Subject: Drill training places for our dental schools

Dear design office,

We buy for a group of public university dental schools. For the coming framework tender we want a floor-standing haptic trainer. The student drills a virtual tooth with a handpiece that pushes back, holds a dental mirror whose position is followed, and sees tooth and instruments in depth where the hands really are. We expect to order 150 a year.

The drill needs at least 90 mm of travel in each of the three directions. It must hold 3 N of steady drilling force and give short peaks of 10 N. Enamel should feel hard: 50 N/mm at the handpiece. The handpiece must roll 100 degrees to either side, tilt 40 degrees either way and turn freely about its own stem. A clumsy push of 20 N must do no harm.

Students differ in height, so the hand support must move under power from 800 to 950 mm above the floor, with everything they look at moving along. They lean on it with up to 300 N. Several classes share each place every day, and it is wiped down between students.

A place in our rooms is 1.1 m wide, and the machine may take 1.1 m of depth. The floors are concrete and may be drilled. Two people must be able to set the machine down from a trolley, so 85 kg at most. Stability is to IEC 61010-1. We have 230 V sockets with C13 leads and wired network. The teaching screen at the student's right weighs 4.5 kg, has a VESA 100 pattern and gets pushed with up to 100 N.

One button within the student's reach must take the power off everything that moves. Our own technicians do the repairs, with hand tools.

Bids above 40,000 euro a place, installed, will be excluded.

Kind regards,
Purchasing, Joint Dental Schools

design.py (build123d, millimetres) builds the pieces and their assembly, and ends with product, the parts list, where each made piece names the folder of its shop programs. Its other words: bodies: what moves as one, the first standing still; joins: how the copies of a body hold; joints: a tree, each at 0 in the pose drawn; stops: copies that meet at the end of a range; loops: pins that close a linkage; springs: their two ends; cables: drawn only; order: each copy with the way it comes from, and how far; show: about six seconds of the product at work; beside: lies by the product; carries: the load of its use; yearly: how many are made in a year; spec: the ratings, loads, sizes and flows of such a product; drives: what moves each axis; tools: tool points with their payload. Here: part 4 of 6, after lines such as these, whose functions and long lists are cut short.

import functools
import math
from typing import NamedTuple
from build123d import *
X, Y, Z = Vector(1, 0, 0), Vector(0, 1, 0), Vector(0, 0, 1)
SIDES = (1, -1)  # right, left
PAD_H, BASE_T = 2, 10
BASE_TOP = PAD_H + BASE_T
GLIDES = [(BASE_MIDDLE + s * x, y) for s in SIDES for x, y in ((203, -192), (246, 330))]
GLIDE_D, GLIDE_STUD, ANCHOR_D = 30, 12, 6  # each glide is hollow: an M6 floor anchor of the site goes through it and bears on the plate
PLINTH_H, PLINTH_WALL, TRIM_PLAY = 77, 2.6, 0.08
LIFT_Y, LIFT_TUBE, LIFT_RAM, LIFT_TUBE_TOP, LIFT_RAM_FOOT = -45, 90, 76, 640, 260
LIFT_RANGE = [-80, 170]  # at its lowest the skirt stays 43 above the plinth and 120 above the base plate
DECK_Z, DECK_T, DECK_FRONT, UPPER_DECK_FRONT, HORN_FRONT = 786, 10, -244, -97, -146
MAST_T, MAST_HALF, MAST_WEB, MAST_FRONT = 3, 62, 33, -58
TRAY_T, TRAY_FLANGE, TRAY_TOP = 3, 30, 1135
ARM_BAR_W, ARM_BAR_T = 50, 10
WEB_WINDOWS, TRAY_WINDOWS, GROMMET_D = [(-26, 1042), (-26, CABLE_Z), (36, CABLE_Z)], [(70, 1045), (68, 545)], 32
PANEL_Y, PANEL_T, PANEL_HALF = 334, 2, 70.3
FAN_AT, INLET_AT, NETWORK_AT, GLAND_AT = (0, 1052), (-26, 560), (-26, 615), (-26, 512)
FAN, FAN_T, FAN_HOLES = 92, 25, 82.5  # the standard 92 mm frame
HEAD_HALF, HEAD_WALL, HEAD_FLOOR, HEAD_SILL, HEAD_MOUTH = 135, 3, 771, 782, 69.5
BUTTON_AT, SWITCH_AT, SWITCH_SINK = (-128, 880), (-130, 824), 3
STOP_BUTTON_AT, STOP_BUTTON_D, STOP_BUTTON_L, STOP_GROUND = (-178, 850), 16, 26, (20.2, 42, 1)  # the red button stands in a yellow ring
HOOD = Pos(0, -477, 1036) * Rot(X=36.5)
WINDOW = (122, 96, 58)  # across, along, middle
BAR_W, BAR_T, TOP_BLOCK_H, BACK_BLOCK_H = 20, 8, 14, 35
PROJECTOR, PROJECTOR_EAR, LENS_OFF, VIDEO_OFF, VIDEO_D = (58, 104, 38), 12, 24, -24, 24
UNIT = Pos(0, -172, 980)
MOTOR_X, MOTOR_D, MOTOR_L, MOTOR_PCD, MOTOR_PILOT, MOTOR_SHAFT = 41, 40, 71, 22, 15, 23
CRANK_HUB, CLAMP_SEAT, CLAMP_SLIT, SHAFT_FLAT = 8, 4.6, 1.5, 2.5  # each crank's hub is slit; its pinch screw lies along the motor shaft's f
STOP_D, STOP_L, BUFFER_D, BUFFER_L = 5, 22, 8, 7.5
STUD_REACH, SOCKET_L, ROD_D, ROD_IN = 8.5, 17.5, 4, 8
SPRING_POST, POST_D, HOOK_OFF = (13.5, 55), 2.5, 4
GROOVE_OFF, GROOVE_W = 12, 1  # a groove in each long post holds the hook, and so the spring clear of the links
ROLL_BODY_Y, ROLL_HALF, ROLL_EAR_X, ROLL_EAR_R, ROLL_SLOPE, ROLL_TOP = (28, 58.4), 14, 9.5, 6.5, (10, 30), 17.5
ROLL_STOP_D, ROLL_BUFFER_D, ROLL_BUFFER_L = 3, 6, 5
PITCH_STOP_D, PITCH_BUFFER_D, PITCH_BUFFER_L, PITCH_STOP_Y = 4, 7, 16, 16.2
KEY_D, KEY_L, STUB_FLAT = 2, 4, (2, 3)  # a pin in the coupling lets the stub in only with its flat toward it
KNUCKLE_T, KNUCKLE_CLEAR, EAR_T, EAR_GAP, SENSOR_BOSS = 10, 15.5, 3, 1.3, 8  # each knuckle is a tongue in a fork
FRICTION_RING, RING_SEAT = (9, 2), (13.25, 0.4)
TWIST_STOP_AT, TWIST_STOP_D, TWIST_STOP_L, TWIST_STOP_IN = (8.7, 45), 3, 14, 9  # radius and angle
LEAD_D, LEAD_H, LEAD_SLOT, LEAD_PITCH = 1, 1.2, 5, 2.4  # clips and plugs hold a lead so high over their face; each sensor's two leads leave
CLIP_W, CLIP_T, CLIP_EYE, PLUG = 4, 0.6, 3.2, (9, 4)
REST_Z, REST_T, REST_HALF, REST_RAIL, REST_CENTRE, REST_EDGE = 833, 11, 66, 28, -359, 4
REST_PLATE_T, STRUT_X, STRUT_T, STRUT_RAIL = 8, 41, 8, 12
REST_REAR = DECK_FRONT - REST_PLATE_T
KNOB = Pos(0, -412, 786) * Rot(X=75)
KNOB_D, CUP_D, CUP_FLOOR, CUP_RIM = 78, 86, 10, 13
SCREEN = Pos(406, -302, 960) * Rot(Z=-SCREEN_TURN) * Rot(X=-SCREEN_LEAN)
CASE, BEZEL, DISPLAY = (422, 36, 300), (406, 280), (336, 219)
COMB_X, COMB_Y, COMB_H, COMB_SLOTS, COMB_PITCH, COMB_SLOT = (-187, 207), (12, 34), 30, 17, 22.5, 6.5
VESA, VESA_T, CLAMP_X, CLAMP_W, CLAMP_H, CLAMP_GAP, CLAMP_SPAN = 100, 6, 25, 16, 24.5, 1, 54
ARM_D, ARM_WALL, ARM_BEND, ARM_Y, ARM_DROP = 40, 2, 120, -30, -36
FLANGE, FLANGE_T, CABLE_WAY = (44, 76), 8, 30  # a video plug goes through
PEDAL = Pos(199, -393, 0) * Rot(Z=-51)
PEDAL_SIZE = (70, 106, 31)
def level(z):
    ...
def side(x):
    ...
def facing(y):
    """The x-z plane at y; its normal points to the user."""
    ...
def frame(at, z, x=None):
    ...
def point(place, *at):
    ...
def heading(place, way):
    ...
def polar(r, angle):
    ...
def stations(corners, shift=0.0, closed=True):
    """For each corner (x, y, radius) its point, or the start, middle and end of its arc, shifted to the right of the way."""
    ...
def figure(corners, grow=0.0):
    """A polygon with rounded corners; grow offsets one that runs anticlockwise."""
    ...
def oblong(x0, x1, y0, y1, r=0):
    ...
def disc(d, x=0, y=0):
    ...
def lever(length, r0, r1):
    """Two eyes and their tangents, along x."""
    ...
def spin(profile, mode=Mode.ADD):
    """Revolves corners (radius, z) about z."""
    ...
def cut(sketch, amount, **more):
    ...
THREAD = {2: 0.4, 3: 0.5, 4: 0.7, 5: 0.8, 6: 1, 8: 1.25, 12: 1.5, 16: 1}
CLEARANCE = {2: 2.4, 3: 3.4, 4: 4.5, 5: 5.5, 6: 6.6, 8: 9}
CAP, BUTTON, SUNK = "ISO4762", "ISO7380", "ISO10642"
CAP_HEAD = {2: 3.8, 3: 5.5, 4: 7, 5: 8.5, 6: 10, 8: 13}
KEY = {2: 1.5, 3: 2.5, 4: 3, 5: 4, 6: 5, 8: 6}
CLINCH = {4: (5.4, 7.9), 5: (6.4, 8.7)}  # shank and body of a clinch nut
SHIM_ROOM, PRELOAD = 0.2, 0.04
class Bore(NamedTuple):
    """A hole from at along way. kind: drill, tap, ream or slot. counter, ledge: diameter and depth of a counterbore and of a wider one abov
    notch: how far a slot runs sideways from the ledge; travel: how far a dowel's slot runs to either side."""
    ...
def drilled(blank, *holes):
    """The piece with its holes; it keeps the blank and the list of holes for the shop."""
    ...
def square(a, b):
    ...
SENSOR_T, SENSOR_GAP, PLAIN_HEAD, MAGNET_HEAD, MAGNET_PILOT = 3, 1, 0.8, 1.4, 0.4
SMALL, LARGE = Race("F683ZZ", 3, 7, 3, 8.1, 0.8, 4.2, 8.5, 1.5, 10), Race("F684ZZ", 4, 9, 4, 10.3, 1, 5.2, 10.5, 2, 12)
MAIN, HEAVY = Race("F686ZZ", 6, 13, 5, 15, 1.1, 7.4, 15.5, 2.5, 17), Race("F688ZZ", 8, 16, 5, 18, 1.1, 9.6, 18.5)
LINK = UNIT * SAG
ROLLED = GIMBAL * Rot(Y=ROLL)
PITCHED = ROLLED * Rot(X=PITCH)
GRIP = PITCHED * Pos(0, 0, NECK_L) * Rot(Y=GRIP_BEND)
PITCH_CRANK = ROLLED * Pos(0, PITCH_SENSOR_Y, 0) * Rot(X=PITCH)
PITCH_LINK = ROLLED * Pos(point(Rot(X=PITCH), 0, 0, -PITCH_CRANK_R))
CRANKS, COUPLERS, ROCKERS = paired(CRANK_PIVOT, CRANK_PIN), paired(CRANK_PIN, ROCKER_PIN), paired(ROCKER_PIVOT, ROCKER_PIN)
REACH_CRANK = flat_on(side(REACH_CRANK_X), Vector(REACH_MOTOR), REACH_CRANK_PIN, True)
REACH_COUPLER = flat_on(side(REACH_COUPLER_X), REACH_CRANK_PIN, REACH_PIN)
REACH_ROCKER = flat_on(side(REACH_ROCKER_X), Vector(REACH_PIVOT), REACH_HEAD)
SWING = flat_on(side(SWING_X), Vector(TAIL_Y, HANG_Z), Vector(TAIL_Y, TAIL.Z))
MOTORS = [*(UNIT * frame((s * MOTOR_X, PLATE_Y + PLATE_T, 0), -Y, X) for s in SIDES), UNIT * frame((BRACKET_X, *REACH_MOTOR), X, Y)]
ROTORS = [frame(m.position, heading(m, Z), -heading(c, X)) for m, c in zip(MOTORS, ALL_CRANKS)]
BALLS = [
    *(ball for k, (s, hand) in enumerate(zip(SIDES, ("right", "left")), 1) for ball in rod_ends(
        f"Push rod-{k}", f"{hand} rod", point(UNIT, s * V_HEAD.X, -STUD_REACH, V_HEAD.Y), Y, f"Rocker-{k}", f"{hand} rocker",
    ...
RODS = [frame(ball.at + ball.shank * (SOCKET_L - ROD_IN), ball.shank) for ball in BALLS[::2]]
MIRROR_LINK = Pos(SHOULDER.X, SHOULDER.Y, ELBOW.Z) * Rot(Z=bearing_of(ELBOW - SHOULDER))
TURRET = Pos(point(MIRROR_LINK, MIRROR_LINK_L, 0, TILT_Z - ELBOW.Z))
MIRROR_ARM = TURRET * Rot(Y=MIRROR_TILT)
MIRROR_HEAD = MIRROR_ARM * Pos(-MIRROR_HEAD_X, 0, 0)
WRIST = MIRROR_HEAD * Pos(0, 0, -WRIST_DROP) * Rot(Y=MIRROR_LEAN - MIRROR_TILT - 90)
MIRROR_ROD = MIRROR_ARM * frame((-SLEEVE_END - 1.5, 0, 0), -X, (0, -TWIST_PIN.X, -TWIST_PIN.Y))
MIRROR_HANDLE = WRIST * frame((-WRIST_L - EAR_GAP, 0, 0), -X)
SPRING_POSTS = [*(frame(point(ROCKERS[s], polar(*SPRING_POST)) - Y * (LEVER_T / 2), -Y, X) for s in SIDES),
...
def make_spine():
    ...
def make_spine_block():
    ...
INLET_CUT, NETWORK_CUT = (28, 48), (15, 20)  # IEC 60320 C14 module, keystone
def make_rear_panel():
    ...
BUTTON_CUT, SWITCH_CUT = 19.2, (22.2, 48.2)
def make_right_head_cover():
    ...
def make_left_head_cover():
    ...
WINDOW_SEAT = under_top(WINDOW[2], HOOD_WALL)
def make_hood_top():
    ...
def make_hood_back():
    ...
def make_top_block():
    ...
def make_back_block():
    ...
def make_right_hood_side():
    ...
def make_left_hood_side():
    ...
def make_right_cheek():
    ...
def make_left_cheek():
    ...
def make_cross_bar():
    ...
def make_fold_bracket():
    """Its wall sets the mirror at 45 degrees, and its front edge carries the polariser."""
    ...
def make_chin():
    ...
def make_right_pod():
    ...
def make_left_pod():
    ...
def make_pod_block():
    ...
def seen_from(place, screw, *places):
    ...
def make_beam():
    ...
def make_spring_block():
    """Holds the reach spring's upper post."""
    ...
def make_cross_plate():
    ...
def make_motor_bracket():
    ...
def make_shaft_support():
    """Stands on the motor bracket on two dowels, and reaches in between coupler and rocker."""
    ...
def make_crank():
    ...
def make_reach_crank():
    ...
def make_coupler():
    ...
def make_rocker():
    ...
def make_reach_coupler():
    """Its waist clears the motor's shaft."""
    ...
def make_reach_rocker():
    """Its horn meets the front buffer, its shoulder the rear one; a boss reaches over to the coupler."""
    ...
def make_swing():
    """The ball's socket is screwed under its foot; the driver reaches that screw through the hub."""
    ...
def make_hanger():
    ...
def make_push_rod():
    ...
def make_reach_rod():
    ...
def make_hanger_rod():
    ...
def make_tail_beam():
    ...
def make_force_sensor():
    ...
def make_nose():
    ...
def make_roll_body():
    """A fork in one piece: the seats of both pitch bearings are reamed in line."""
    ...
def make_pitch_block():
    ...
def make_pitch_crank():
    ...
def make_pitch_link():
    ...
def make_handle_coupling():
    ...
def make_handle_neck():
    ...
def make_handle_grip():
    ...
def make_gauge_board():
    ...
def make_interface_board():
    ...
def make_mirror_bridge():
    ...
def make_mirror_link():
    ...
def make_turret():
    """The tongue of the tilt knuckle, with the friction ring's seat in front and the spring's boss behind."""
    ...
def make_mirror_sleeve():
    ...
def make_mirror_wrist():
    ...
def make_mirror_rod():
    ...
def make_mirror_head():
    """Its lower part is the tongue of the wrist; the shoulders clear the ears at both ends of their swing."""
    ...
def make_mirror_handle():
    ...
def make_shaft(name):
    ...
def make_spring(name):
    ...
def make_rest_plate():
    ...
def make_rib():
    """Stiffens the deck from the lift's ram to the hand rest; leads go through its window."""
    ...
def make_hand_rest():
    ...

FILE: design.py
def make_strut():
    tip = [point(KNOB, 0, y, CUP_RIM - 2) for y in (4, -24)]
    rail = REST_Z - STRUT_RAIL
    with BuildPart() as p:
        extrude(Plane.YZ * figure([(REST_REAR, REST_Z), (-352, REST_Z), *((at.Y, at.Z, 4) for at in tip), (-292, rail, 20), (REST_REAR, rail)]), STRUT_T / 2, both=True)
    return drilled(p.part, STRUT_END_SCREW.tapped(REST_PLATE_T), STRUT_TOP_SCREW.clear(STRUT_RAIL), seen_from(STRUTS[0], CUP_SCREWS.some(lambda at: at.X > 0), KNOB).clear(STRUT_T))


CUP_PROFILE = [(0, -CUP_FLOOR), (CUP_D / 2, -CUP_FLOOR, 4), (CUP_D / 2, CUP_RIM, 1), (KNOB_D / 2 + 0.3, CUP_RIM), (KNOB_D / 2 + 0.3, 0), (0, 0)]
CUP_BORE = 20


def make_knob_cup():
    with BuildPart() as p:
        spin(CUP_PROFILE)
        cut(level(-CUP_FLOOR) * disc(CUP_BORE), CUP_FLOOR)
        cut([level(-CUP_FLOOR) * oblong(s * STRUT_X, s * CUP_D, -CUP_D, CUP_D) for s in SIDES], CUP_FLOOR + CUP_RIM)
    return drilled(p.part, CUP_SCREWS.tapped(STRUT_T), KNOB_SCREWS.clear(CUP_FLOOR))


# ---------------------------------------------------------------- screen arm

def make_screen_arm():
    start, bend, end = stations(ARM_LINE, 0, False)
    with BuildPart() as p:
        with BuildLine() as line:
            Line(start[0], bend[0])
            ThreePointArc(*bend)
            Line(bend[2], end[0])
        with BuildSketch(side(FLANGE_T)):
            Circle(ARM_D / 2)
            Circle(ARM_D / 2 - ARM_WALL, mode=Mode.SUBTRACT)
        sweep(path=line.wire())
    return p.part


def make_arm_flange():
    with BuildPart() as p:
        extrude(Plane.YZ * flange_outline(), FLANGE_T)
        cut(Plane.YZ * disc(CABLE_WAY), FLANGE_T)
    return drilled(p.part, ARM_SCREWS.clear(FLANGE_T))


def clamp_half(kind, d):
    half, top = CLAMP_SPAN / 2 + 7, CLAMP_GAP / 2 + CLAMP_H
    with BuildPart() as p:
        extrude(figure([(-half, CLAMP_GAP / 2, 1), (half, CLAMP_GAP / 2, 1), (half, top, 1.5), (-half, top, 1.5)]), CLAMP_W / 2, both=True)
        cut(disc(ARM_D), CLAMP_W, both=True)
    return drilled(p.part, [Bore(Vector(s * CLAMP_SPAN / 2, top, 0), -Y, d, CLAMP_H, kind) for s in SIDES])


def make_clamp_saddle():
    return clamp_half("tap", CLAMP_SCREWS.d)


def make_clamp_cap():
    return clamp_half("drill", CLEARANCE[CLAMP_SCREWS.d])


def make_screen_plate():
    """VESA 100."""
    with BuildPart() as p:
        extrude(facing(CASE[1] + VESA_T) * oblong(-60, 60, ARM_DROP - 38, 60, 8), VESA_T)
    return drilled(p.part, VESA_SCREWS.clear(VESA_T), SADDLE_SCREWS.clear(VESA_T))


COMB_SPINE = 5
COMB_XS = [COMB_MIDDLE + (k - (COMB_SLOTS - 1) / 2) * COMB_PITCH for k in range(COMB_SLOTS)]


def make_slotted_strip():
    top = -CASE[2] / 2
    with BuildPart() as p:
        extrude(facing(COMB_Y[1]) * oblong(*COMB_X, top - COMB_H, top), COMB_Y[1] - COMB_Y[0])
        cut([facing(COMB_Y[1]) * oblong(x - COMB_SLOT / 2, x + COMB_SLOT / 2, top - COMB_H - 5, top - COMB_SPINE, 3.2) for x in COMB_XS], COMB_Y[1] - COMB_Y[0])
    return drilled(p.part, COMB_SCREWS.clear(COMB_H, COMB_H - 10))


# ---------------------------------------------------------------- bought parts

def hexagon(flats):
    return figure([tuple(polar(flats / math.sqrt(3), 60 * k))[:2] for k in range(6)])


def turned(*profile):
    with BuildPart() as p:
        spin(list(profile))
    return p.part


def ring(bore, outside, length):
    return turned((bore / 2, 0), (outside / 2, 0), (outside / 2, length), (bore / 2, length))


def pane(wide, long, thick, y=0):
    with BuildPart() as p:
        extrude(oblong(-wide / 2, wide / 2, y - long / 2, y + long / 2), thick)
    return p.part


def tap_for(fixing, below):
    """The plain holes that a bought unit has for its screws."""
    cut([Plane(bore.at, z_dir=bore.way) * disc(bore.d) for bore in fixing.tapped(below)], fixing.tapped(below)[0].depth)


@functools.cache
def make_screw(kind, d, length):
    r, tip = d / 2, 0.12 * d
    shank = [(0, -length), (r - tip, -length), (r, tip - length)]
    head, key, deep = {
        CAP: ([(r, 0), (CAP_HEAD[d] / 2, 0), (CAP_HEAD[d] / 2, 0.9 * d), (CAP_HEAD[d] / 2 - 0.1 * d, d), (0, d)], KEY[d], 0.55 * d),
        BUTTON: ([(r, 0), (0.95 * d, 0), (0.95 * d, 0.1 * d), (0.75 * d, 0.36 * d), (0.42 * d, 0.55 * d), (0, 0.55 * d)], 0.62 * d, 0.35 * d),
        SUNK: ([(r, -0.62 * d), (1.12 * d, 0), (0, 0)], 0.62 * d, 0.44 * d),
    }[kind]
    with BuildPart() as p:
        spin(shank + head)
        cut(level(head[-1][1]) * hexagon(key), -deep)
    return p.part


def fitted(name):
    return [frame(at, -way) * make_screw(*FIXINGS[name][:3]) for at, way in FIXINGS[name].seats]


@functools.cache
def make_pin(d, length):
    return turned((0, 0), (0.4 * d, 0), (d / 2, 0.1 * d), (d / 2, length - 0.1 * d), (0.4 * d, length), (0, length))


def make_nut(d, flats, high):
    with BuildPart() as p:
        extrude(hexagon(flats), high)
        cut(disc(d), high)
    return p.part


def make_clinch_nut(d):
    shank, body = CLINCH[d]
    return turned((d / 2, -0.9), (shank / 2, -0.9), (shank / 2, 0), (body / 2, 0), (body / 2, 2), (d / 2, 2))


def raceway(race, play):
    r, z = (race.bore + race.outside) / 4 - play, race.width / 2 - race.lip
    return [(r, -race.lip), (r, z - 0.6), (r + 0.6, z), (r, z + 0.6), (r, race.width - race.lip)]


def make_outer_ring(race):
    return turned(*raceway(race, 0)[::-1], (race.flange / 2, -race.lip), (race.flange / 2, 0), (race.outside / 2, 0), (race.outside / 2, race.width - race.lip))


def make_inner_ring(race):
    return turned((race.bore / 2, -race.lip), *raceway(race, 0.02), (race.bore / 2, race.width - race.lip))


def make_cylinder(d, length):
    return turned((0, 0), (d / 2, 0), (d / 2, length), (0, length))


def make_ball_stud():
    with BuildPart() as p:
        Sphere(3)
        spin([(0, 2), (1.35, 2), (1.35, 2.8), (ROD_D / 2, 6.5), (ROD_D / 2, STUD_REACH + 6), (0, STUD_REACH + 6)])
        extrude(level(6.5) * hexagon(6), STUD_REACH - 6.5)
    return p.part


def make_ball_socket():
    with BuildPart() as p:
        spin([(0, -4.5), (5, -4.5, 2), (5, 1.4), (0, 1.4)])
        loft([side(3.6) * oblong(-2.6, 2.6, -3.4, 1.4, 1), side(8.5) * oblong(-3, 3, -3, 3, 2)])
        extrude(side(8.5) * hexagon(7), SOCKET_L - 8.5)
        cut(side(SOCKET_L) * disc(ROD_D), -ROD_IN - 0.7)
        Sphere(3.02, mode=Mode.SUBTRACT)
    return p.part


TACHO_D, TACHO_L = 22, 22


def make_motor():
    r, end = MOTOR_D / 2, -MOTOR_L - TACHO_L
    with BuildPart() as p:
        spin([(3.02, 2), (MOTOR_PILOT / 2 - 0.01, 2), (MOTOR_PILOT / 2 - 0.01, 0), (r, 0), (r, -MOTOR_L, 2), (14, -MOTOR_L), (14, -MOTOR_L - 3), (TACHO_D / 2, -MOTOR_L - 3), (TACHO_D / 2, end), (0, end), (0, end + 3), (3.02, end + 3)])
        extrude(level(end) * oblong(-10, 10, -5, 5, 3), -2)
        extrude([level(end - 2) * disc(3.5, s * 7.5, 0) for s in SIDES], -1)  # the tachometer's two screws
        tap_for(MOTOR_SCREW, 3)
    return p.part


def make_motor_shaft():
    with BuildPart() as p:
        extrude(level(-MOTOR_L - 15) * disc(6), MOTOR_L + 15 + MOTOR_SHAFT)
        cut(level(6) * oblong(SHAFT_FLAT, 4, -3, 3), MOTOR_SHAFT)
    return p.part


def make_encoder():
    with BuildPart() as p:
        extrude(oblong(-19, 19, -10, 10, 4), 2)
        extrude(disc(20), 15)
        cut(disc(MAIN.well), MAIN.ledge)
        cut([disc(CLEARANCE[3], at.X, at.Y) for at, _ in ENCODER_SCREW.seats], 2)
    return p.part


def make_lift_tube():
    with BuildPart() as p:
        extrude(level(BASE_TOP) * oblong(-LIFT_TUBE / 2, LIFT_TUBE / 2, LIFT_Y - LIFT_TUBE / 2, LIFT_Y + LIFT_TUBE / 2, 10), LIFT_TUBE_TOP - BASE_TOP)
        cut(level(LIFT_RAM_FOOT + LIFT_RANGE[0]) * Pos(0, LIFT_Y) * oblong(*[k * (LIFT_RAM / 2 + 0.05) for k in (-1, 1, -1, 1)], 6), LIFT_TUBE_TOP)
        tap_for(LIFT_FOOT_SCREWS, BASE_T)
    return p.part


def make_lift_ram():
    with BuildPart() as p:
        extrude(level(LIFT_RAM_FOOT) * Pos(0, LIFT_Y) * oblong(*[k * LIFT_RAM / 2 for k in (-1, 1, -1, 1)], 6), DECK_Z - LIFT_RAM_FOOT)
        tap_for(LIFT_TOP_SCREWS, DECK_T)
    return p.part


def make_unit(name):
    (long, wide, high), ears = UNITS[name].size, UNITS[name].ears
    with BuildPart() as p:
        extrude(level(UNIT_FEET) * oblong(-long / 2, long / 2, -wide / 2, wide / 2, 2), high - UNIT_FEET)
        extrude([oblong(x - 7, x + 7, y - 8, y + 8, 2) for x, y in ears], EAR)
        cut([disc(CLEARANCE[UNIT_SCREWS.d], *at) for at in ears], EAR)
        cut([level(high) * oblong(10 - long / 2, long / 2 - 10, y - 1.5, y + 1.5) for y in range(12 - wide // 2, wide // 2 - 10, 14)], -2)
    return p.part


def make_fan():
    r = FAN / 2
    with BuildPart() as p:
        extrude(oblong(-r, r, -r, r, 5), FAN_T)
        cut([disc(FAN - 4), *(disc(CLEARANCE[4], *at) for at in square(FAN_HOLES / 2, FAN_HOLES / 2))], FAN_T)
        extrude([level(8) * Rot(Z=k * 360 / 7) * figure([(0, -3), (r - 1.5, -9), (r - 1.5, 9), (0, 3)]) for k in range(7)], 2)
        extrude(level(1) * disc(36), FAN_T - 2)
    return p.part


def snap_in(hole, face, proud, deep, wall):
    """A panel unit: its rim on z = 0, its body through the wall, and a barb on each side behind it."""
    box = hole.bounding_box()
    with BuildPart() as p:
        extrude(face, proud)
        extrude(hole, -deep)
        for s in SIDES:
            extrude(Plane.XZ * figure([(s * (box.max.X - 1), -wall - 0.05), (s * (box.max.X + 0.5), -wall - 0.05), (s * (box.max.X - 1), -wall - 8)]), 2, both=True)
    return p.part


def make_socket(size, deep):
    w, h = size[0] / 2, size[1] / 2
    with BuildPart() as p:
        add(snap_in(oblong(0.1 - w, w - 0.1, 0.1 - h, h - 0.1), oblong(-w - 2, w + 2, -h - 2, h + 2, 2), 3, deep, PANEL_T))
        cut(level(3) * oblong(2 - w, w - 2, 2 - h, h * 0.3, 1), -15)
    return p.part


def make_power_button():
    return snap_in(disc(BUTTON_CUT - 0.2), disc(22), 2, 18, HEAD_WALL)


def make_stop_button():
    r = STOP_BUTTON_D / 2
    return turned((0, -STOP_BUTTON_L), (r - 1.2, -STOP_BUTTON_L), (r - 1.2, -9), (r, -9), (r, 0), (10, 0), (10, 9), (15, 9), (15, 19, 4), (0, 21))


def make_height_switch():
    w, h = SWITCH_CUT[0] / 2, SWITCH_CUT[1] / 2
    with BuildPart() as p:
        add(snap_in(oblong(0.1 - w, w - 0.1, 0.1 - h, h - 0.1, 1), oblong(-w - 3, w + 3, -h - 3, h + 3, 9), 2, 14, HEAD_WALL))
        extrude(level(2) * oblong(2 - w, w - 2, 2 - h, h - 2, w - 2.1), 5)  # the round-ended rocker, dished, with a dimple at its upper end
        cut(Plane.YZ * figure([(4 - h, 7), (0, 4, 30), (h - 4, 7), (h - 4, 8), (4 - h, 8)]), w, both=True)
        cut(level(5) * disc(4, 0, 10 - h), 3)
    return p.part


def make_gland():
    with BuildPart() as p:
        spin([(3.5, -8), (6, -8), (6, 7), (8.3, 7), (8.3, 17), (6, 22), (3.5, 22)])
        extrude(hexagon(15), 3.5)
        cut(disc(7), 3.5)
    return p.part


def make_grommet():
    r = GROMMET_D / 2
    return turned((r - 2, -1.5), (r + 1.5, -1.5), (r + 1.5, 0), (r, 0), (r, MAST_T), (r + 1.5, MAST_T), (r, MAST_T + 1.5), (r - 2, MAST_T + 1.5))


def make_cable_bush():
    r, wall = CABLE_WAY / 2 + 0.1, MAST_T + ARM_BAR_T
    return turned((r - 2, -wall - 1.5), (r + 1, -wall - 1.5), (r + 1, -wall), (r, -wall), (r, FLANGE_T), (r - 1, FLANGE_T + 2), (r - 2, FLANGE_T + 2))


def make_tube_plug():
    """Slit, so that it goes over leads that have their plugs on."""
    r, hole = ARM_D / 2 - ARM_WALL + 0.2, 6
    with BuildPart() as p:
        spin([(hole, -10), (r - 1, -10), (r, -8), (r, 0), (ARM_D / 2, 0), (ARM_D / 2, 2.5, 1.5), (hole, 2.5)])
        cut(oblong(0, ARM_D, -0.25, 0.25), 11, both=True)
    return p.part


def make_speaker():
    with BuildPart() as p:
        extrude(oblong(-18, 18, -18, 18, 4), 13)
        extrude(oblong(-5, 5, -28, 28, 4), EAR)
        spin([(0, 9), (15, 13), (0, 13)], Mode.SUBTRACT)
        cut([disc(CLEARANCE[3], 0, y) for y in (-24, 24)], EAR)
    return p.part


def make_projector():
    deep, long, high = PROJECTOR
    with BuildPart() as p:
        extrude(oblong(-long / 2, long / 2, -high / 2, high / 2, 4), -deep)
        extrude(oblong(-long / 2 - PROJECTOR_EAR, long / 2 + PROJECTOR_EAR, -high / 2, high / 2, 4), -EAR)
        extrude(disc(22, LENS_OFF, 0), 12)
        cut([disc(CLEARANCE[3], at.X, at.Y) for at, _ in PROJECTOR_SCREW.seats], -EAR)
    return p.part


def make_knob_base():
    with BuildPart() as p:
        spin([(0, 0), (KNOB_D / 2, 0, 1), (KNOB_D / 2, 18, 2), (0, 18)])
        extrude([level(CUP_RIM + 0.4) * oblong(s * (KNOB_D / 2 - 3), s * (KNOB_D / 2 + 0.5), -10, 10, 1.5) for s in SIDES], 4)  # its two side keys
        tap_for(KNOB_SCREWS, CUP_FLOOR)
    return p.part


def make_knob_cap():
    return turned((0, 18), (36.5, 18), (36, 20.5), (33, 21.5), (33, 20.5), (31.5, 20.5), (31.5, 22), (27, 23), (22.5, 36, 20), (25, 52, 3), (0, 53))


def make_screen_case():
    w, deep, h = CASE[0] / 2, CASE[1], CASE[2] / 2
    with BuildPart() as p:
        extrude(facing(deep) * oblong(-w, w, -h, h, 4), deep)
        cut(facing(1) * oblong(-BEZEL[0] / 2, BEZEL[0] / 2, -BEZEL[1] / 2, BEZEL[1] / 2, 8), 1)
        cut(side(-w) * figure([(-1, -h - 1), (9, -h - 1), (-1, 6 - h)]), 2 * w)
        extrude(side(w) * oblong(12, deep, -62, 28, 2), 32)  # card reader
        for s in SIDES:
            extrude(side(s * 12) * disc(9, 4, 4.8 - h), s * 76)  # speaker bars, with the power key between them
        extrude(side(0) * disc(6, 4, 4.8 - h), 8, both=True)
        tap_for(VESA_SCREWS, VESA_T)
        tap_for(COMB_SCREWS, 10)
    return p.part


def make_screen_bezel():
    with BuildPart() as p:
        extrude(facing(1) * oblong(-BEZEL[0] / 2, BEZEL[0] / 2, -BEZEL[1] / 2, BEZEL[1] / 2, 8), 1)
        cut([facing(1) * f for f in (oblong(-DISPLAY[0] / 2, DISPLAY[0] / 2, -DISPLAY[1] / 2, DISPLAY[1] / 2), disc(7, 0, BEZEL[1] / 2 - 7))], 1)
    return p.part


def make_display():
    with BuildPart() as p:
        extrude(facing(1) * oblong(1.1 - DISPLAY[0] / 2, DISPLAY[0] / 2 - 1.1, 1.1 - DISPLAY[1] / 2, DISPLAY[1] / 2 - 1.1), 0.6)
    return p.part


def make_pedal_base():
    w, long, high = PEDAL_SIZE[0] / 2, *PEDAL_SIZE[1:]
    with BuildPart() as p:
        extrude(oblong(3 - w, w - 3, 2, long - 2, 3), 16)
        extrude(Plane.YZ * figure([(long - 24, 16), (long - 4, 16), (long - 4, 24, 4), (long - 24, 24, 4)]), w - 3, both=True)
    return p.part


def make_pedal_treadle():
    w, long, high = PEDAL_SIZE[0] / 2, *PEDAL_SIZE[1:]
    with BuildPart() as p:
        extrude(Plane.YZ * figure([(-1, 14), (long, 10), (long, high - 2, 2), (-1, high, 2)]), w, both=True)
        cut(Plane.YZ * figure([(1, 0), (long + 1, 0), (long + 1, high - 4.5), (1, high - 2.5)]), w - 2.95, both=True)
        cut([level(high - 2) * oblong(x - 1, x + 1, 10, long - 14) for x in range(-24, 25, 8)], 3)
    return p.part


def make_stud(d, length):
    return turned((0, 0), (d / 2, 0), (d / 2, length - 0.5), (d / 2 - 0.5, length), (0, length))


def make_glide():
    way, r = CLEARANCE[ANCHOR_D] / 2, GLIDE_STUD / 2
    return turned((way, 0), (GLIDE_D / 2, 0), (GLIDE_D / 2, PAD_H), (r, PAD_H), (r, BASE_TOP - 0.5), (way, BASE_TOP - 0.5))


def make_board_spacer():
    with BuildPart() as p:
        extrude(hexagon(5.5), SPACER_H)
        extrude(disc(3), -6)
        cut(level(SPACER_H) * disc(3), -7)
    return p.part


def make_earth_lug():
    with BuildPart() as p:
        extrude(lever(14, 4.5, 2.5), 1)
        cut(disc(4.3), 1)
    return p.part


def make_buffer(pin, outside, length):
    return ring(pin - 0.2, outside, length)


def make_spring_post():
    r, low, high = POST_D / 2, GROOVE_OFF - GROOVE_W / 2, GROOVE_OFF + GROOVE_W / 2
    return turned((0, -5), (1.5, -5), (1.5, 0), (2.5, 0), (2.5, 2), (r, 2), (r, low - 1), (2, low - 1), (2, low), (r, low), (r, high), (2, high), (2, high + 1), (0, high + 1))


def make_short_post():
    return turned((0, -4), (1.5, -4), (1.5, 0), (2.25, 0), (2.25, 0.4), (POST_D / 2, 0.4), (POST_D / 2, 2 * HOOK_OFF - 0.4), (2, 2 * HOOK_OFF - 0.4), (2, 2 * HOOK_OFF + 0.4), (0, 2 * HOOK_OFF + 0.4))


def make_thumb_screw():
    return turned((0, -DOG_L), (DOG_D / 2, -DOG_L), (DOG_D / 2, 0), (1.5, 0), (1.5, 4), (3.5, 4), (3.5, 6.5), (0, 6.5))


def make_shoulder_screw():
    with BuildPart() as p:
        spin([(0, -2.8), (1, -2.8), (1, 0), (1.48, 0), (1.48, 3.2), (2.25, 3.2), (2.25, 4.8), (0, 4.8)])
        cut(level(4.8) * hexagon(1.5), -1)
    return p.part


def make_friction_ring():
    with BuildPart() as p:
        Torus(sum(FRICTION_RING) / 2, FRICTION_RING[1] / 2)
    return p.part


def make_angle_sensor(race):
    """Its moulded outlet lies in the housing's slot, which clocks it and takes any pull on the leads."""
    with BuildPart() as p:
        extrude(disc(race.sensor - 0.05), SENSOR_T)
        extrude(oblong(0, race.sensor / 2 + 0.5, 0.05 - LEAD_SLOT / 2, LEAD_SLOT / 2 - 0.05), SENSOR_T)
    return p.part


def make_lead_clip():
    with BuildPart() as p:
        extrude(oblong(-CLIP_W / 2, CLIP_W / 2, 0, CLIP_EYE + CLIP_W / 2), CLIP_T)
        extrude(Plane.YZ * disc(2 * LEAD_H - 0.1, 0, LEAD_H), CLIP_W / 2, both=True)
        cut(Plane.YZ * disc(LEAD_D + 0.05, 0, LEAD_H), CLIP_W / 2, both=True)
        cut(disc(WASHER[0], 0, CLIP_EYE), CLIP_T)
    return p.part


def make_lead_plug():
    long, wide = PLUG
    with BuildPart() as p:
        extrude(oblong(-long / 2, long / 2, -wide / 2, wide / 2, 0.5), 2 * LEAD_H)
        cut(level(2 * LEAD_H) * oblong(-0.2, 0.2, -wide / 2, wide / 2), -0.4)
    return p.part


def rings(make, race):
    piece = make(race)
    return many([seat for pivot in PIVOTS.values() if pivot.race is race for seat in pivot.seats(make is make_inner_ring)] + [SUPPORT] * (race is MAIN), piece)


def shafts(name):
    return [neck * make_shaft(name) for pivot in PIVOTS.values() if pivot.shaft == name for neck in pivot.necks]


def shims(race):
    return many([pivot.shim for pivot in PIVOTS.values() if pivot.race is race and pivot.preload], ring(race.bore + 0.05, race.shoulder, SHIM_ROOM - PRELOAD))


def spacers(bore, length):
    return [pivot.place * Pos(0, 0, start) * ring(bore + 0.05, pivot.race.shoulder, length)
            for pivot in PIVOTS.values() for start, long in pivot.spacers if (pivot.race.bore, long) == (bore, length)]


def magnets(race):
    piece = make_cylinder(race.bore, race.magnet)
    return [pivot.neck * Pos(0, 0, MAGNET_HEAD - MAGNET_PILOT) * piece for pivot in PIVOTS.values() if pivot.race is race and pivot.sensed]


def potted(pivot):
    """Whether its sensor sits in the housing; the two rockers have flanged encoders."""
    return pivot.sensed and pivot.housing != "Cross plate-1"


def sensors(race):
    return many([pivot.place * Pos(0, 0, pivot.span + race.ledge) for pivot in PIVOTS.values() if pivot.race is race and potted(pivot)], make_angle_sensor(race))


def hooked(name):
    a, b = SPRINGS[name].hooks
    return frame(a, b - a) * make_spring(name)


def many(places, piece):
    return [place * piece for place in places]


# ---------------------------------------------------------------- assembly

if __name__ == "__main__":
    assembly = Compound(children=[
        make_base_plate(),  # Base plate-1
        *many([Pos(*at) for at in GLIDES], make_glide()),  # Glide
        make_lift_tube(),  # Lift tube-1
        make_lift_ram(),  # Lift ram-1
        *many(FOOT_BLOCKS, make_foot_block()),  # Foot block
        SLEEVE * make_sleeve_front(),  # Sleeve front-1
        *many([SLEEVE, SLEEVE * Rot(Y=180)], make_sleeve_side()),  # Sleeve side
        Pos(0, 0, BASE_TOP + TRIM_PLAY) * make_plinth(),  # Plinth-1
        PEDAL * make_pedal_base(),  # Pedal base-1
        PEDAL * make_pedal_treadle(),  # Pedal treadle-1

        make_deck(),  # Deck-1
        make_outrigger(),  # Outrigger-1
        make_upper_deck(),  # Upper deck-1
        make_mast(),  # Mast-1
        make_arm_bar(),  # Arm bar-1
        *many(TRAY_SCREWS.behind(TRAY_T + MAST_T), make_clinch_nut(5)),  # Tray nut
        *many([frame(at, Y) for at in SIDE_STUDS], make_stud(STUD_D, STUD_L)),  # Side stud
        *many([Pos(0, 0, z) for z in DECK_LEVELS], make_deck_shim()),  # Deck shim
        make_tray(),  # Tray-1
        *many(PANEL_SCREWS.behind(PANEL_T + TRAY_T), make_clinch_nut(4)),  # Panel nut
        make_column_cover(),  # Column cover-1
        make_right_side(),  # Right side-1
        make_left_side(),  # Left side-1
        *many(FRONT_BLOCKS, make_front_block()),  # Front block
        *many(FRONT_BLOCKS, make_rear_block()),  # Rear block
        *many(SKIRT_BLOCKS, make_skirt_block()),  # Skirt block
        *many(SKIRT_BLOCKS, make_skirt_lug()),  # Skirt lug
        *many([frame(at, Y) for at in SKIRT_STUDS], make_stud(SKIRT_STUD_D, SKIRT_STUD_L)),  # Skirt stud
        make_spine(),  # Spine-1
        make_spine_block(),  # Spine block-1
        make_rear_panel(),  # Rear panel-1
        make_right_head_cover(),  # Right head cover-1
        make_left_head_cover(),  # Left head cover-1
        *many([Pos(at.X, at.Y, DECK_Z - SPACER_L) for at, _ in HEAD_SCREWS.seats], ring(CLEARANCE[4], 8, SPACER_L)),  # Cover spacer
        *many([Pos(at.X, at.Y, DECK_Z - BAR_T - EAR_SPACER_L) for at, _ in EAR_SCREWS.seats], ring(CLEARANCE[4], 8, EAR_SPACER_L)),  # Ear spacer
        frame((SWITCH_SINK - HEAD_HALF, *BUTTON_AT), -X, Y) * make_power_button(),  # Power button-1
        frame((SWITCH_SINK - HEAD_HALF, *SWITCH_AT), -X, Y) * make_height_switch(),  # Height switch-1
        STOP_BUTTON * ring(*STOP_GROUND),  # Stop ground-1
        STOP_BUTTON * make_stop_button(),  # Stop button-1
        STOP_BUTTON * Pos(0, 0, -HEAD_WALL - 3) * make_nut(STOP_BUTTON_D, 19, 3),  # Stop nut-1

        *many(unit_places("Graphics computer"), make_unit("Graphics computer")),  # Graphics computer
        *many(unit_places("Real-time computer"), make_unit("Real-time computer")),  # Real-time computer
        *many(unit_places("Drive supply"), make_unit("Drive supply")),  # Drive supply
        *many(unit_places("Logic supply"), make_unit("Logic supply")),  # Logic supply
        *many(unit_places("Servo amplifier"), make_unit("Servo amplifier")),  # Servo amplifier
        *many(unit_places("Enable relay"), make_unit("Enable relay")),  # Enable relay
        *many(unit_places("Fuse holder"), make_unit("Fuse holder")),  # Fuse holder
        *many(EARTHS, make_earth_lug()),  # Earth lug
        *many([place * Pos(0, 0, 1) for place in EARTHS[:2]], make_nut(4, 7, 3.2)),  # Earth nut
        *many(GROMMETS, make_grommet()),  # Grommet
        frame((FAN_AT[0], PANEL_Y, FAN_AT[1]), -Y, X) * make_fan(),  # Fan-1
        *many(FAN_SCREWS.behind(PANEL_T + FAN_T), make_nut(4, 7, 3.2)),  # Fan nut

        frame((INLET_AT[0], PANEL_Y + PANEL_T, INLET_AT[1]), Y, X) * make_socket(INLET_CUT, 40),  # Mains inlet-1
        frame((NETWORK_AT[0], PANEL_Y + PANEL_T, NETWORK_AT[1]), Y, X) * make_socket(NETWORK_CUT, 28),  # Network socket-1
        GLAND * make_gland(),  # Cable gland-1
        GLAND * Pos(0, 0, -PANEL_T - 4) * make_nut(12, 15, 4),  # Gland nut-1
        BOARD * make_interface_board(),  # Interface board-1
        *many([BOARD * Pos(*at, -SPACER_H) for at in BOARD_POSTS], make_board_spacer()),  # Board spacer
        SPEAKER * make_speaker(),  # Speaker-1

        HOOD * make_hood_top(),  # Hood top-1
        HOOD * make_hood_back(),  # Hood back-1
        HOOD * make_right_hood_side(),  # Right hood side-1
        HOOD * make_left_hood_side(),  # Left hood side-1
        HOOD * make_right_cheek(),  # Right cheek-1
        HOOD * make_left_cheek(),  # Left cheek-1
        HOOD * make_chin(),  # Chin-1
        HOOD * make_right_pod(),  # Right pod-1
        HOOD * make_left_pod(),  # Left pod-1
        *many([HOOD * place for place in POD_SEATS], make_pod_block()),  # Pod block
        *many([dowel * Pos(0, 0, -HOOD_DOWEL_IN) for dowel in HOOD_DOWELS], make_pin(HOOD_DOWEL_D, HOOD_DOWEL_L)),  # Hood dowel
        *many([HOOD * place for place in BARS], make_cross_bar()),  # Cross bar
        *many([HOOD * place for place in TOP_BLOCKS], make_top_block()),  # Top block
        HOOD * BACK_BLOCK * make_back_block(),  # Back block-1
        *many([HOOD * place for place in LENSES], make_projector()),  # Projector
        *many([HOOD * place for place in FOLDS], make_fold_bracket()),  # Fold bracket
        *many([HOOD * place * FOLD_FACE for place in FOLDS], pane(*FOLD_MIRROR)),  # Fold mirror
        HOOD * FOLDS[0] * POLARISER_FACE * pane(*POLARISER),  # Left polariser-1
        HOOD * FOLDS[1] * POLARISER_FACE * pane(*POLARISER),  # Right polariser-1
        HOOD * IMAGE_SCREEN * pane(*IMAGE_SIZE, 3, -IMAGE_SIZE[1] / 2),  # Image screen-1
        HOOD * on_chin(0, 74) * pane(118, 88, 3),  # Viewing mirror-1
        HOOD * WINDOW_SEAT * Pos(0, 0, -3) * pane(WINDOW[0] + 6, WINDOW[1] + 10, 3),  # Window-1

        UNIT * make_beam(),  # Beam-1
        UNIT * make_cross_plate(),  # Cross plate-1
        UNIT * make_motor_bracket(),  # Motor bracket-1
        UNIT * make_shaft_support(),  # Shaft support-1
        *many([UNIT * frame(at - X * 6, X) for at in SUPPORT_DOWELS], make_pin(3, 12)),  # Support dowel
        UNIT * make_hanger(),  # Hanger-1
        *many([UNIT * Pos(at - Z * 8) for at in BEAM_DOWELS], make_pin(4, 16)),  # Beam dowel
        *many([UNIT * frame(at - Y * 6, Y) for at in PLATE_DOWELS], make_pin(3, 12)),  # Plate dowel
        *many(MOTORS, make_motor()),  # Motor
        *many(ROTORS, make_motor_shaft()),  # Motor shaft
        *many(ENCODERS, make_encoder()),  # Rocker encoder
        *many([UNIT * stop for stop in STOPS], make_pin(STOP_D, STOP_L)),  # Stop pin
        *many([UNIT * stop * Pos(0, 0, 0.5) for stop in STOPS], make_buffer(STOP_D, BUFFER_D, BUFFER_L)),  # Buffer
        *many(CRANKS.values(), make_crank()),  # Crank
        REACH_CRANK * make_reach_crank(),  # Reach crank-1
        *many(COUPLERS.values(), make_coupler()),  # Coupler
        *many(ROCKERS.values(), make_rocker()),  # Rocker
        *many(SPRING_POSTS, make_spring_post()),  # Spring post
        *many(SHORT_POSTS, make_short_post()),  # Short post
        UNIT * make_spring_block(),  # Spring block-1
        hooked("Balance spring"),  # Balance spring-1
        hooked("Reach spring"),  # Reach spring-1
        REACH_COUPLER * make_reach_coupler(),  # Reach coupler-1
        REACH_ROCKER * make_reach_rocker(),  # Reach rocker-1
        SWING * make_swing(),  # Swing-1
        *many(RODS[:2], make_push_rod()),  # Push rod
        RODS[2] * make_reach_rod(),  # Reach rod-1
        RODS[3] * make_hanger_rod(),  # Hanger rod-1
        *many([frame(ball.at, ball.stud) for ball in BALLS], make_ball_stud()),  # Ball stud
        *many([ball.socket for ball in BALLS], make_ball_socket()),  # Ball socket
        *many([frame(ball.at + ball.shank * SOCKET_L, ball.shank) for ball in BALLS[:-1]], make_nut(ROD_D, 7, 2)),  # Lock nut
        LINK * make_tail_beam(),  # Tail beam-1
        LINK * make_force_sensor(),  # Force sensor-1
        LINK * make_nose(),  # Nose-1
        *many([LINK * frame(at - X * 8, X) for at in NOSE_DOWELS], make_pin(3, 16)),  # Nose dowel
        *many([LINK * Pos(at - Z * 5) for at in TAIL_DOWELS], make_pin(3, 12)),  # Tail dowel
        *many(GAUGES, pane(13, 9, 0.2)),  # Strain gauge
        LINK * GAUGE_BOARD * make_gauge_board(),  # Gauge board-1
        ROLLED * make_roll_body(),  # Roll body-1
        ROLLED * ROLL_STOP * make_pin(ROLL_STOP_D, ROLL_STOP_L),  # Roll stop-1
        ROLLED * PITCH_STOP * make_pin(PITCH_STOP_D, PITCH_STOP_L),  # Pitch stop-1
        ROLLED * ROLL_STOP * Pos(0, 0, ROLL_STOP_IN + 0.2) * make_buffer(ROLL_STOP_D, ROLL_BUFFER_D, ROLL_BUFFER_L),  # Roll buffer-1
        ROLLED * PITCH_STOP * Pos(0, 0, ROLL_HALF - PITCH_BUFFER_L / 2) * make_buffer(PITCH_STOP_D, PITCH_BUFFER_D, PITCH_BUFFER_L),  # Pitch buffer-1
        PITCHED * make_pitch_block(),  # Pitch block-1
        PITCH_CRANK * make_pitch_crank(),  # Pitch crank-1
        PITCH_LINK * make_pitch_link(),  # Pitch link-1
        *many(PITCH_PINS, make_shoulder_screw()),  # Shoulder screw
        PITCHED * make_handle_coupling(),  # Handle coupling-1
        PITCHED * HANDLE_KEY * make_pin(KEY_D, KEY_L),  # Handle key-1
        PITCHED * THUMB_SCREW * make_thumb_screw(),  # Thumb screw-1
        PITCHED * make_handle_neck(),  # Handle neck-1
        GRIP * make_handle_grip(),  # Handle grip-1

        UNIT * make_mirror_bridge(),  # Mirror bridge-1
        MIRROR_LINK * make_mirror_link(),  # Mirror link-1
        TURRET * make_turret(),  # Turret-1
        TURRET * frame((0, -(KNUCKLE_T + EAR_GAP - RING_SEAT[1]) / 2, 0), Y) * make_friction_ring(),  # Friction ring-1
        hooked("Counter spring"),  # Counter spring-1
        MIRROR_ARM * make_mirror_sleeve(),  # Mirror sleeve-1
        MIRROR_ARM * TWIST_STOP * make_pin(TWIST_STOP_D, TWIST_STOP_L),  # Twist stop-1
        MIRROR_ROD * make_mirror_rod(),  # Mirror rod-1
        MIRROR_HEAD * make_mirror_head(),  # Mirror head-1
        WRIST * make_mirror_wrist(),  # Mirror wrist-1
        MIRROR_HANDLE * make_mirror_handle(),  # Mirror handle-1
        *many([pivot.tail for pivot in KNUCKLES], ring(*WASHER)),  # Knuckle washer
        *many([clip.place for clip in CLIPS.values()], make_lead_clip()),  # Lead clip
        *many([plug.place for plug in PLUGS.values()], make_lead_plug()),  # Lead plug

        *rings(make_outer_ring, SMALL),  # Small outer ring
        *rings(make_inner_ring, SMALL),  # Small inner ring
        *rings(make_outer_ring, LARGE),  # Large outer ring
        *rings(make_inner_ring, LARGE),  # Large inner ring
        *rings(make_outer_ring, MAIN),  # Main outer ring
        *rings(make_inner_ring, MAIN),  # Main inner ring
        *rings(make_outer_ring, HEAVY),  # Heavy outer ring
        *rings(make_inner_ring, HEAVY),  # Heavy inner ring
        *magnets(SMALL),  # Small magnet
        *magnets(LARGE),  # Large magnet
        *magnets(MAIN),  # Main magnet
        *sensors(SMALL),  # Small angle sensor
        *sensors(LARGE),  # Large angle sensor
        *sensors(MAIN),  # Main angle sensor
        *shafts("Rocker shaft"),  # Rocker shaft
        *shafts("Fork shaft"),  # Fork shaft
        *shafts("Reach shaft"),  # Reach shaft
        *shafts("Coupler shaft"),  # Coupler shaft
        *shafts("Swing shaft"),  # Swing shaft
        *shafts("Roll shaft"),  # Roll shaft
        *shafts("Pitch shaft"),  # Pitch shaft
        *shafts("Sensor shaft"),  # Sensor shaft
        *shafts("Yaw shaft"),  # Yaw shaft
        *shafts("Shoulder shaft"),  # Shoulder shaft
        *shafts("Elbow shaft"),  # Elbow shaft
        *shafts("Knuckle shaft"),  # Knuckle shaft
        *shafts("Twist shaft"),  # Twist shaft
        *shafts("Spin shaft"),  # Spin shaft
        *spacers(3, 0.4),  # Spacer 3x0.4
        *spacers(3, 0.5),  # Spacer 3x0.5
        *spacers(3, 1.3),  # Spacer 3x1.3
        *spacers(3, 6.4),  # Spacer 3x6.4
        *spacers(4, 0.5),  # Spacer 4x0.5
        *spacers(4, 1.1),  # Spacer 4x1.1
        *spacers(4, 1.3),  # Spacer 4x1.3
        *spacers(4, 1.7),  # Spacer 4x1.7
        *spacers(4, 1.8),  # Spacer 4x1.8
        *spacers(4, 2),  # Spacer 4x2
        *spacers(4, 8.8),  # Spacer 4x8.8
        *spacers(4, 16.8),  # Spacer 4x16.8
        *spacers(4, 25.8),  # Spacer 4x25.8
        *spacers(6, 0.5),  # Spacer 6x0.5
        *spacers(6, 3.9),  # Spacer 6x3.9
        *spacers(6, 4),  # Spacer 6x4
        *spacers(6, 9),  # Spacer 6x9
        *spacers(6, 14),  # Spacer 6x14
        *spacers(6, 19),  # Spacer 6x19
        *spacers(8, 0.5),  # Spacer 8x0.5
        *spacers(8, 28),  # Spacer 8x28
        *shims(SMALL),  # Small preload shim
        *shims(LARGE),  # Large preload shim
        *shims(MAIN),  # Main preload shim
        *shims(HEAVY),  # Heavy preload shim

        make_rest_plate(),  # Rest plate-1
        *many(RIBS, make_rib()),  # Rib
        make_hand_rest(),  # Hand rest-1
        *many(STRUTS, make_strut()),  # Strut
        KNOB * make_knob_cup(),  # Knob cup-1
        KNOB * make_knob_base(),  # Knob base-1
        KNOB * make_knob_cap(),  # Knob cap-1
        ARM_ROOT * make_screen_arm(),  # Screen arm-1
        ARM_ROOT * make_arm_flange(),  # Arm flange-1
        ARM_ROOT * frame((0, 0, 0), X) * make_cable_bush(),  # Cable bush-1
        frame(ARM_END, heading(SCREEN, X), -Z) * make_tube_plug(),  # Tube plug-1
        *many(CLAMPS[:2], make_clamp_saddle()),  # Clamp saddle
        *many(CLAMPS[2:], make_clamp_cap()),  # Clamp cap
        SCREEN * make_screen_plate(),  # Screen plate-1
        SCREEN * make_screen_case(),  # Screen case-1
        SCREEN * make_screen_bezel(),  # Screen bezel-1
        SCREEN * make_display(),  # Display-1
        SCREEN * make_slotted_strip(),  # Slotted strip-1

        *fitted("Lift foot screw"),  # Lift foot screw
        *fitted("Lift top screw"),  # Lift top screw
        *fitted("Foot block screw"),  # Foot block screw
        *fitted("Sleeve screw"),  # Sleeve screw
        *fitted("Deck screw"),  # Deck screw
        *fitted("Upper deck screw"),  # Upper deck screw
        *fitted("Cover screw"),  # Cover screw
        *fitted("Arm bar screw"),  # Arm bar screw
        *fitted("Head cover screw"),  # Head cover screw
        *fitted("Ear screw"),  # Ear screw
        *fitted("Outrigger screw"),  # Outrigger screw
        *fitted("Hood screw"),  # Hood screw
        *fitted("Tray screw"),  # Tray screw
        *fitted("Panel screw"),  # Panel screw
        *fitted("Rear block screw"),  # Rear block screw
        *fitted("Skirt screw"),  # Skirt screw
        *fitted("Spine screw"),  # Spine screw
        *fitted("Unit screw"),  # Unit screw
        *fitted("Fan screw"),  # Fan screw
        *fitted("Board screw"),  # Board screw
        *fitted("Speaker screw"),  # Speaker screw
        *fitted("Earth screw"),  # Earth screw
        *fitted("Earth stud"),  # Earth stud
        *fitted("Arm screw"),  # Arm screw
        *fitted("VESA screw"),  # VESA screw
        *fitted("Clamp screw"),  # Clamp screw
        *fitted("Saddle screw"),  # Saddle screw
        *fitted("Strip screw"),  # Strip screw
        *fitted("Rest plate screw"),  # Rest plate screw
        *fitted("Rest screw"),  # Rest screw
        *fitted("Rib screw"),  # Rib screw
        *fitted("Strut end screw"),  # Strut end screw
        *fitted("Strut top screw"),  # Strut top screw
        *fitted("Cup screw"),  # Cup screw
        *fitted("Knob screw"),  # Knob screw
        *fitted("Bar screw"),  # Bar screw
        *fitted("Hood block screw"),  # Hood block screw
        *fitted("Chin screw"),  # Chin screw
        *fitted("Hood side screw"),  # Hood side screw
        *fitted("Projector screw"),  # Projector screw
        *fitted("Fold screw"),  # Fold screw
        *fitted("Pod screw"),  # Pod screw
        *fitted("Beam screw"),  # Beam screw
        *fitted("Cross plate screw"),  # Cross plate screw
        *fitted("Motor screw"),  # Motor screw
        *fitted("Reach motor screw"),  # Reach motor screw
        *fitted("Support screw"),  # Support screw
        *fitted("Bracket screw"),  # Bracket screw
        *fitted("Spring block screw"),  # Spring block screw
        *fitted("Encoder screw"),  # Encoder screw
        *fitted("Hanger screw"),  # Hanger screw
        *fitted("Crank screw"),  # Crank screw
        *fitted("Swing screw"),  # Swing screw
        *fitted("Tail screw"),  # Tail screw
        *fitted("Nose screw"),  # Nose screw
        *fitted("Gauge board screw"),  # Gauge board screw
        *fitted("Bridge screw"),  # Bridge screw
        *fitted("Knuckle screw"),  # Knuckle screw
        *fitted("Clip screw"),  # Clip screw
    ])


# ---------------------------------------------------------------- product: pieces

STEEL, SHEET_STEEL, STAINLESS, SHAFT_STEEL = "mild steel S235", "steel DC01", "stainless steel 303", "stainless steel 420"
ALLOY, STRONG_ALLOY, SHEET_ALLOY = "aluminium 6061-T6", "aluminium 7075-T6", "aluminium 5052-H32"
WHITE, RED, BLACK, BLACK_ANODISED = "#f1f1f4 paint", "#b81c38 paint", "#17171a paint", "#17171a anodised"
WHITE_ABS, RED_ABS, BLACK_ABS = "#f1f1f4 plastic", "#b81c38 plastic", "#141416 plastic"

MADE = {
    (STEEL, "#77777a paint"): ["Base plate"],
    (STEEL, WHITE): ["Screen arm", "Arm flange"],
    (STEEL, BLACK): ["Arm bar"],
    (SHEET_STEEL, WHITE): ["Sleeve front", "Sleeve side"],
    (SHEET_STEEL, BLACK): ["Mast"],
    (SHEET_STEEL, "zinc steel"): ["Deck shim", "Skirt lug"],
    (SHEET_ALLOY, WHITE): ["Column cover", "Chin"],
    (SHEET_ALLOY, RED): ["Rear panel"],
    (SHEET_ALLOY, "aluminium"): ["Tray", "Right cheek", "Left cheek"],
    (ALLOY, "aluminium"): ["Foot block", "Outrigger", "Cross bar", "Clamp saddle", "Clamp cap", "Screen plate", "Slotted strip"],
    (ALLOY, WHITE): ["Rest plate", "Strut", "Knob cup"],
    (ALLOY, BLACK_ANODISED): ["Deck", "Upper deck", "Hand rest", "Rib", "Fold bracket", "Beam", "Cross plate", "Motor bracket", "Shaft support", "Spring block", "Hanger", "Tail beam", "Nose", "Roll body", "Pitch block", "Handle grip",
                                 "Mirror bridge", "Mirror link", "Turret", "Mirror sleeve", "Mirror rod", "Mirror head", "Mirror wrist"],
    (STRONG_ALLOY, BLACK_ANODISED): ["Crank", "Coupler", "Rocker", "Reach crank", "Reach coupler", "Reach rocker", "Swing", "Force sensor", "Pitch crank"],
    (STAINLESS, "stainless steel"): ["Push rod", "Reach rod", "Hanger rod", "Handle coupling", "Handle neck", "Mirror handle"],
    (SHAFT_STEEL, "stainless steel"): list(SHAFTS),
    ("spring steel", "steel"): list(SPRINGS),
    ("acetal (POM)", "black plastic"): ["Pitch link"],
    ("ABS", WHITE_ABS): ["Right side", "Left side", "Front block", "Rear block", "Skirt block", "Spine block", "Right head cover", "Left head cover",
                         "Right hood side", "Left hood side", "Right pod", "Left pod", "Pod block", "Top block", "Back block"],
    ("ABS", RED_ABS): ["Hood top", "Hood back", "Spine"],
    ("ABS", BLACK_ABS): ["Plinth"],
    ("FR4", "green plastic"): ["Gauge board", "Interface board"],
}


def thread(male, d, start, end):
    return {"male": male, "d": d, "pitch": THREAD[d], "from": tuple(start), "to": tuple(end)}


def holes_for(fixing, below):
    return [thread(False, bore.d, bore.at, bore.at + bore.way * bore.depth) for bore in fixing.tapped(below)]


def bought(name, material, finish, grams, *threads):
    return {"bought": name, "material": material, "finish": finish, "grams": grams, "threads": [t for group in threads for t in group]}


def hardened(d, length):
    return bought(f"hardened dowel pin ISO 8734 {d} m6 x {length}", "bearing steel", "steel", round(0.006 * d * d * length, 2))


def stud(d, start, end):
    return [thread(True, d, Z * start, Z * end)]


LIFT = "lifting column actuator with DC motor 24 V 5 A, 1400 N, 250 stroke, self-locking screw, limit switches"
SERVO = "DC servo motor 40 mm 48 V 150 W 60 mNm/A with tachometer 22 mm"
BALL_JOINT = "angle ball joint M4, play-free, 35 degrees of tilt"
PANEL_PC = "panel PC 15.4 inch touch with card reader 24 V 60 W"
SIX_AXIS_KNOB = "six-axis knob module 78 mm USB 5 V"
FOOT_PEDAL = "analogue foot pedal 5 V with return spring and Hall sensor"
BOUGHT = {
    "Glide": bought("hollow levelling glide 30 mm M12 x 1.5, for an M6 floor anchor", "steel", "#77777a paint", 16, stud(GLIDE_STUD, PAD_H, BASE_TOP - 0.5)),
    "Lift tube": bought(LIFT, "aluminium", "aluminium", 5600, holes_for(LIFT_FOOT_SCREWS, BASE_T)),
    "Lift ram": bought(LIFT, "aluminium", "aluminium", 3400, holes_for(LIFT_TOP_SCREWS, DECK_T)),
    "Pedal base": bought(FOOT_PEDAL, "steel", BLACK, 260),
    "Pedal treadle": bought(FOOT_PEDAL, "steel", "#2a2a2d paint", 110),
    "Cover spacer": bought(f"spacer 4.5 x 8 x {SPACER_L}", "ABS", WHITE_ABS, 0.5),
    "Ear spacer": bought(f"spacer 4.5 x 8 x {EAR_SPACER_L}", "ABS", WHITE_ABS, 0.5),
    "Tray nut": {"bought": "CLINCH M5"},
    "Panel nut": {"bought": "CLINCH M4"},
    "Side stud": {"bought": f"STUD M{STUD_D}x{STUD_L}"},
    "Skirt stud": {"bought": f"STUD M{SKIRT_STUD_D}x{SKIRT_STUD_L}"},
    "Fan nut": {"bought": "ISO4032 M4"},
    "Power button": bought("snap-in push button 19 mm 24 V 2 A, springs back, two closing contacts", "PC", "black plastic", 9),
    "Stop ground": bought("self-adhesive yellow ring 20 x 42 x 1 for an emergency stop", "PC", "yellow plastic", 1.3),
    "Stop button": bought("latching emergency-stop button M16 24 V 2 A, red mushroom 30 mm, turned to release, two contacts with positive opening", "PC", "red plastic", 16, stud(STOP_BUTTON_D, -9, 0)),
    "Stop nut": bought("panel nut M16 x 1", "PA6", "black plastic", 0.4, [thread(False, STOP_BUTTON_D, Z * 0, Z * 3)]),
    "Height switch": bought("snap-in rocker switch 22 x 48, 24 V 15 A, reversing, springs back to centre off", "PA6", "black plastic", 22),
    "Graphics computer": bought("embedded PC with three video outputs 24 V 120 W", "steel", "dark grey paint", 2900),
    "Real-time computer": bought("real-time controller with analogue and SPI ports 24 V 15 W", "steel", "dark grey paint", 650),
    "Drive supply": bought("enclosed supply 230 V to 24 V 1000 W on brackets, with fuse and cut-out", "aluminium", "aluminium", 1750),
    "Logic supply": bought("enclosed supply 230 V to 24 V 320 W on brackets, with fuse and cut-out", "aluminium", "aluminium", 900),
    "Servo amplifier": bought("four-quadrant servo amplifier 24 V 5 A, 15 A peak, with tachometer input", "aluminium", "black aluminium", 210),
    "Enable relay": bought("safety relay module 24 V DC 50 A with start input, four fused outputs, and guided braking and feedback contacts", "PA6", "yellow plastic", 260),
    "Fuse holder": bought("chassis fuse holder 24 V with 1 A fuse", "PA6", "black plastic", 20),
    "Earth lug": bought("ring terminal M4 with tooth washer, earth", "brass", "tin", 0.6),
    "Earth nut": {"bought": "ISO4032 M4"},
    "Grommet": bought("open grommet for a 32 mm hole in 3 mm sheet", "rubber NBR", "black rubber", 2),
    "Cable bush": bought("sleeve grommet 30 x 25", "rubber NBR", "black rubber", 6),
    "Tube plug": bought("slit tube plug 40 x 2 with 12 mm cable hole", "TPE", "light grey plastic", 12),
    "Twist stop": hardened(TWIST_STOP_D, TWIST_STOP_L),
    "Support dowel": {"bought": "ISO2338 3x12"},
    "Knuckle washer": {"bought": "ISO7089 M2"},
    "Lead clip": bought("P-clip for 1 mm lead, M2", "PA6", "black plastic", 0.03),
    "Lead plug": bought("six-way in-line micro plug and socket, keyed and latching, 5 V 1 A", "PA6", "black plastic", 0.12),
    "Roll buffer": bought(f"polyurethane sleeve 2.8 x {ROLL_BUFFER_D} x {ROLL_BUFFER_L}, 90 Shore A", "TPU", "black rubber", 0.13),
    "Pitch buffer": bought(f"polyurethane sleeve 3.8 x {PITCH_BUFFER_D} x {PITCH_BUFFER_L}, 90 Shore A", "TPU", "black rubber", 0.52),
    "Fan": bought("fan 92 x 92 x 25, 24 V 3 W", "PBT-GF30", "black plastic", 95),
    "Mains inlet": bought("snap-in C14 inlet 230 V 10 A with filter, switch and fuse", "PA6", "black plastic", 70),
    "Network socket": bought("snap-in RJ45 coupler", "PA6", "black plastic", 10),
    "Cable gland": bought("cable gland M12", "PA6", "black plastic", 4, stud(12, -8, 0)),
    "Gland nut": bought("gland nut M12", "PA6", "black plastic", 1, [thread(False, 12, Z * 0, Z * 4)]),
    "Board spacer": bought("hexagon spacer M3 x 10, male and female", "brass", "brass", 2, stud(3, -6, 0), [thread(False, 3, Z * SPACER_H, Z * (SPACER_H - 7))]),
    "Speaker": bought("boxed speaker 36 mm 8 ohm 2 W", "ABS", "black plastic", 24),
    "Projector": bought("LED projector module 800 x 600, 24 V 25 W with fan", "ABS", "black plastic", 420),
    "Fold mirror": bought("front-surface mirror 45 x 30 x 2", "glass", "chrome", 7),
    "Left polariser": bought("left-handed circular polariser 42 x 42", "glass", "dark grey plastic", 4),
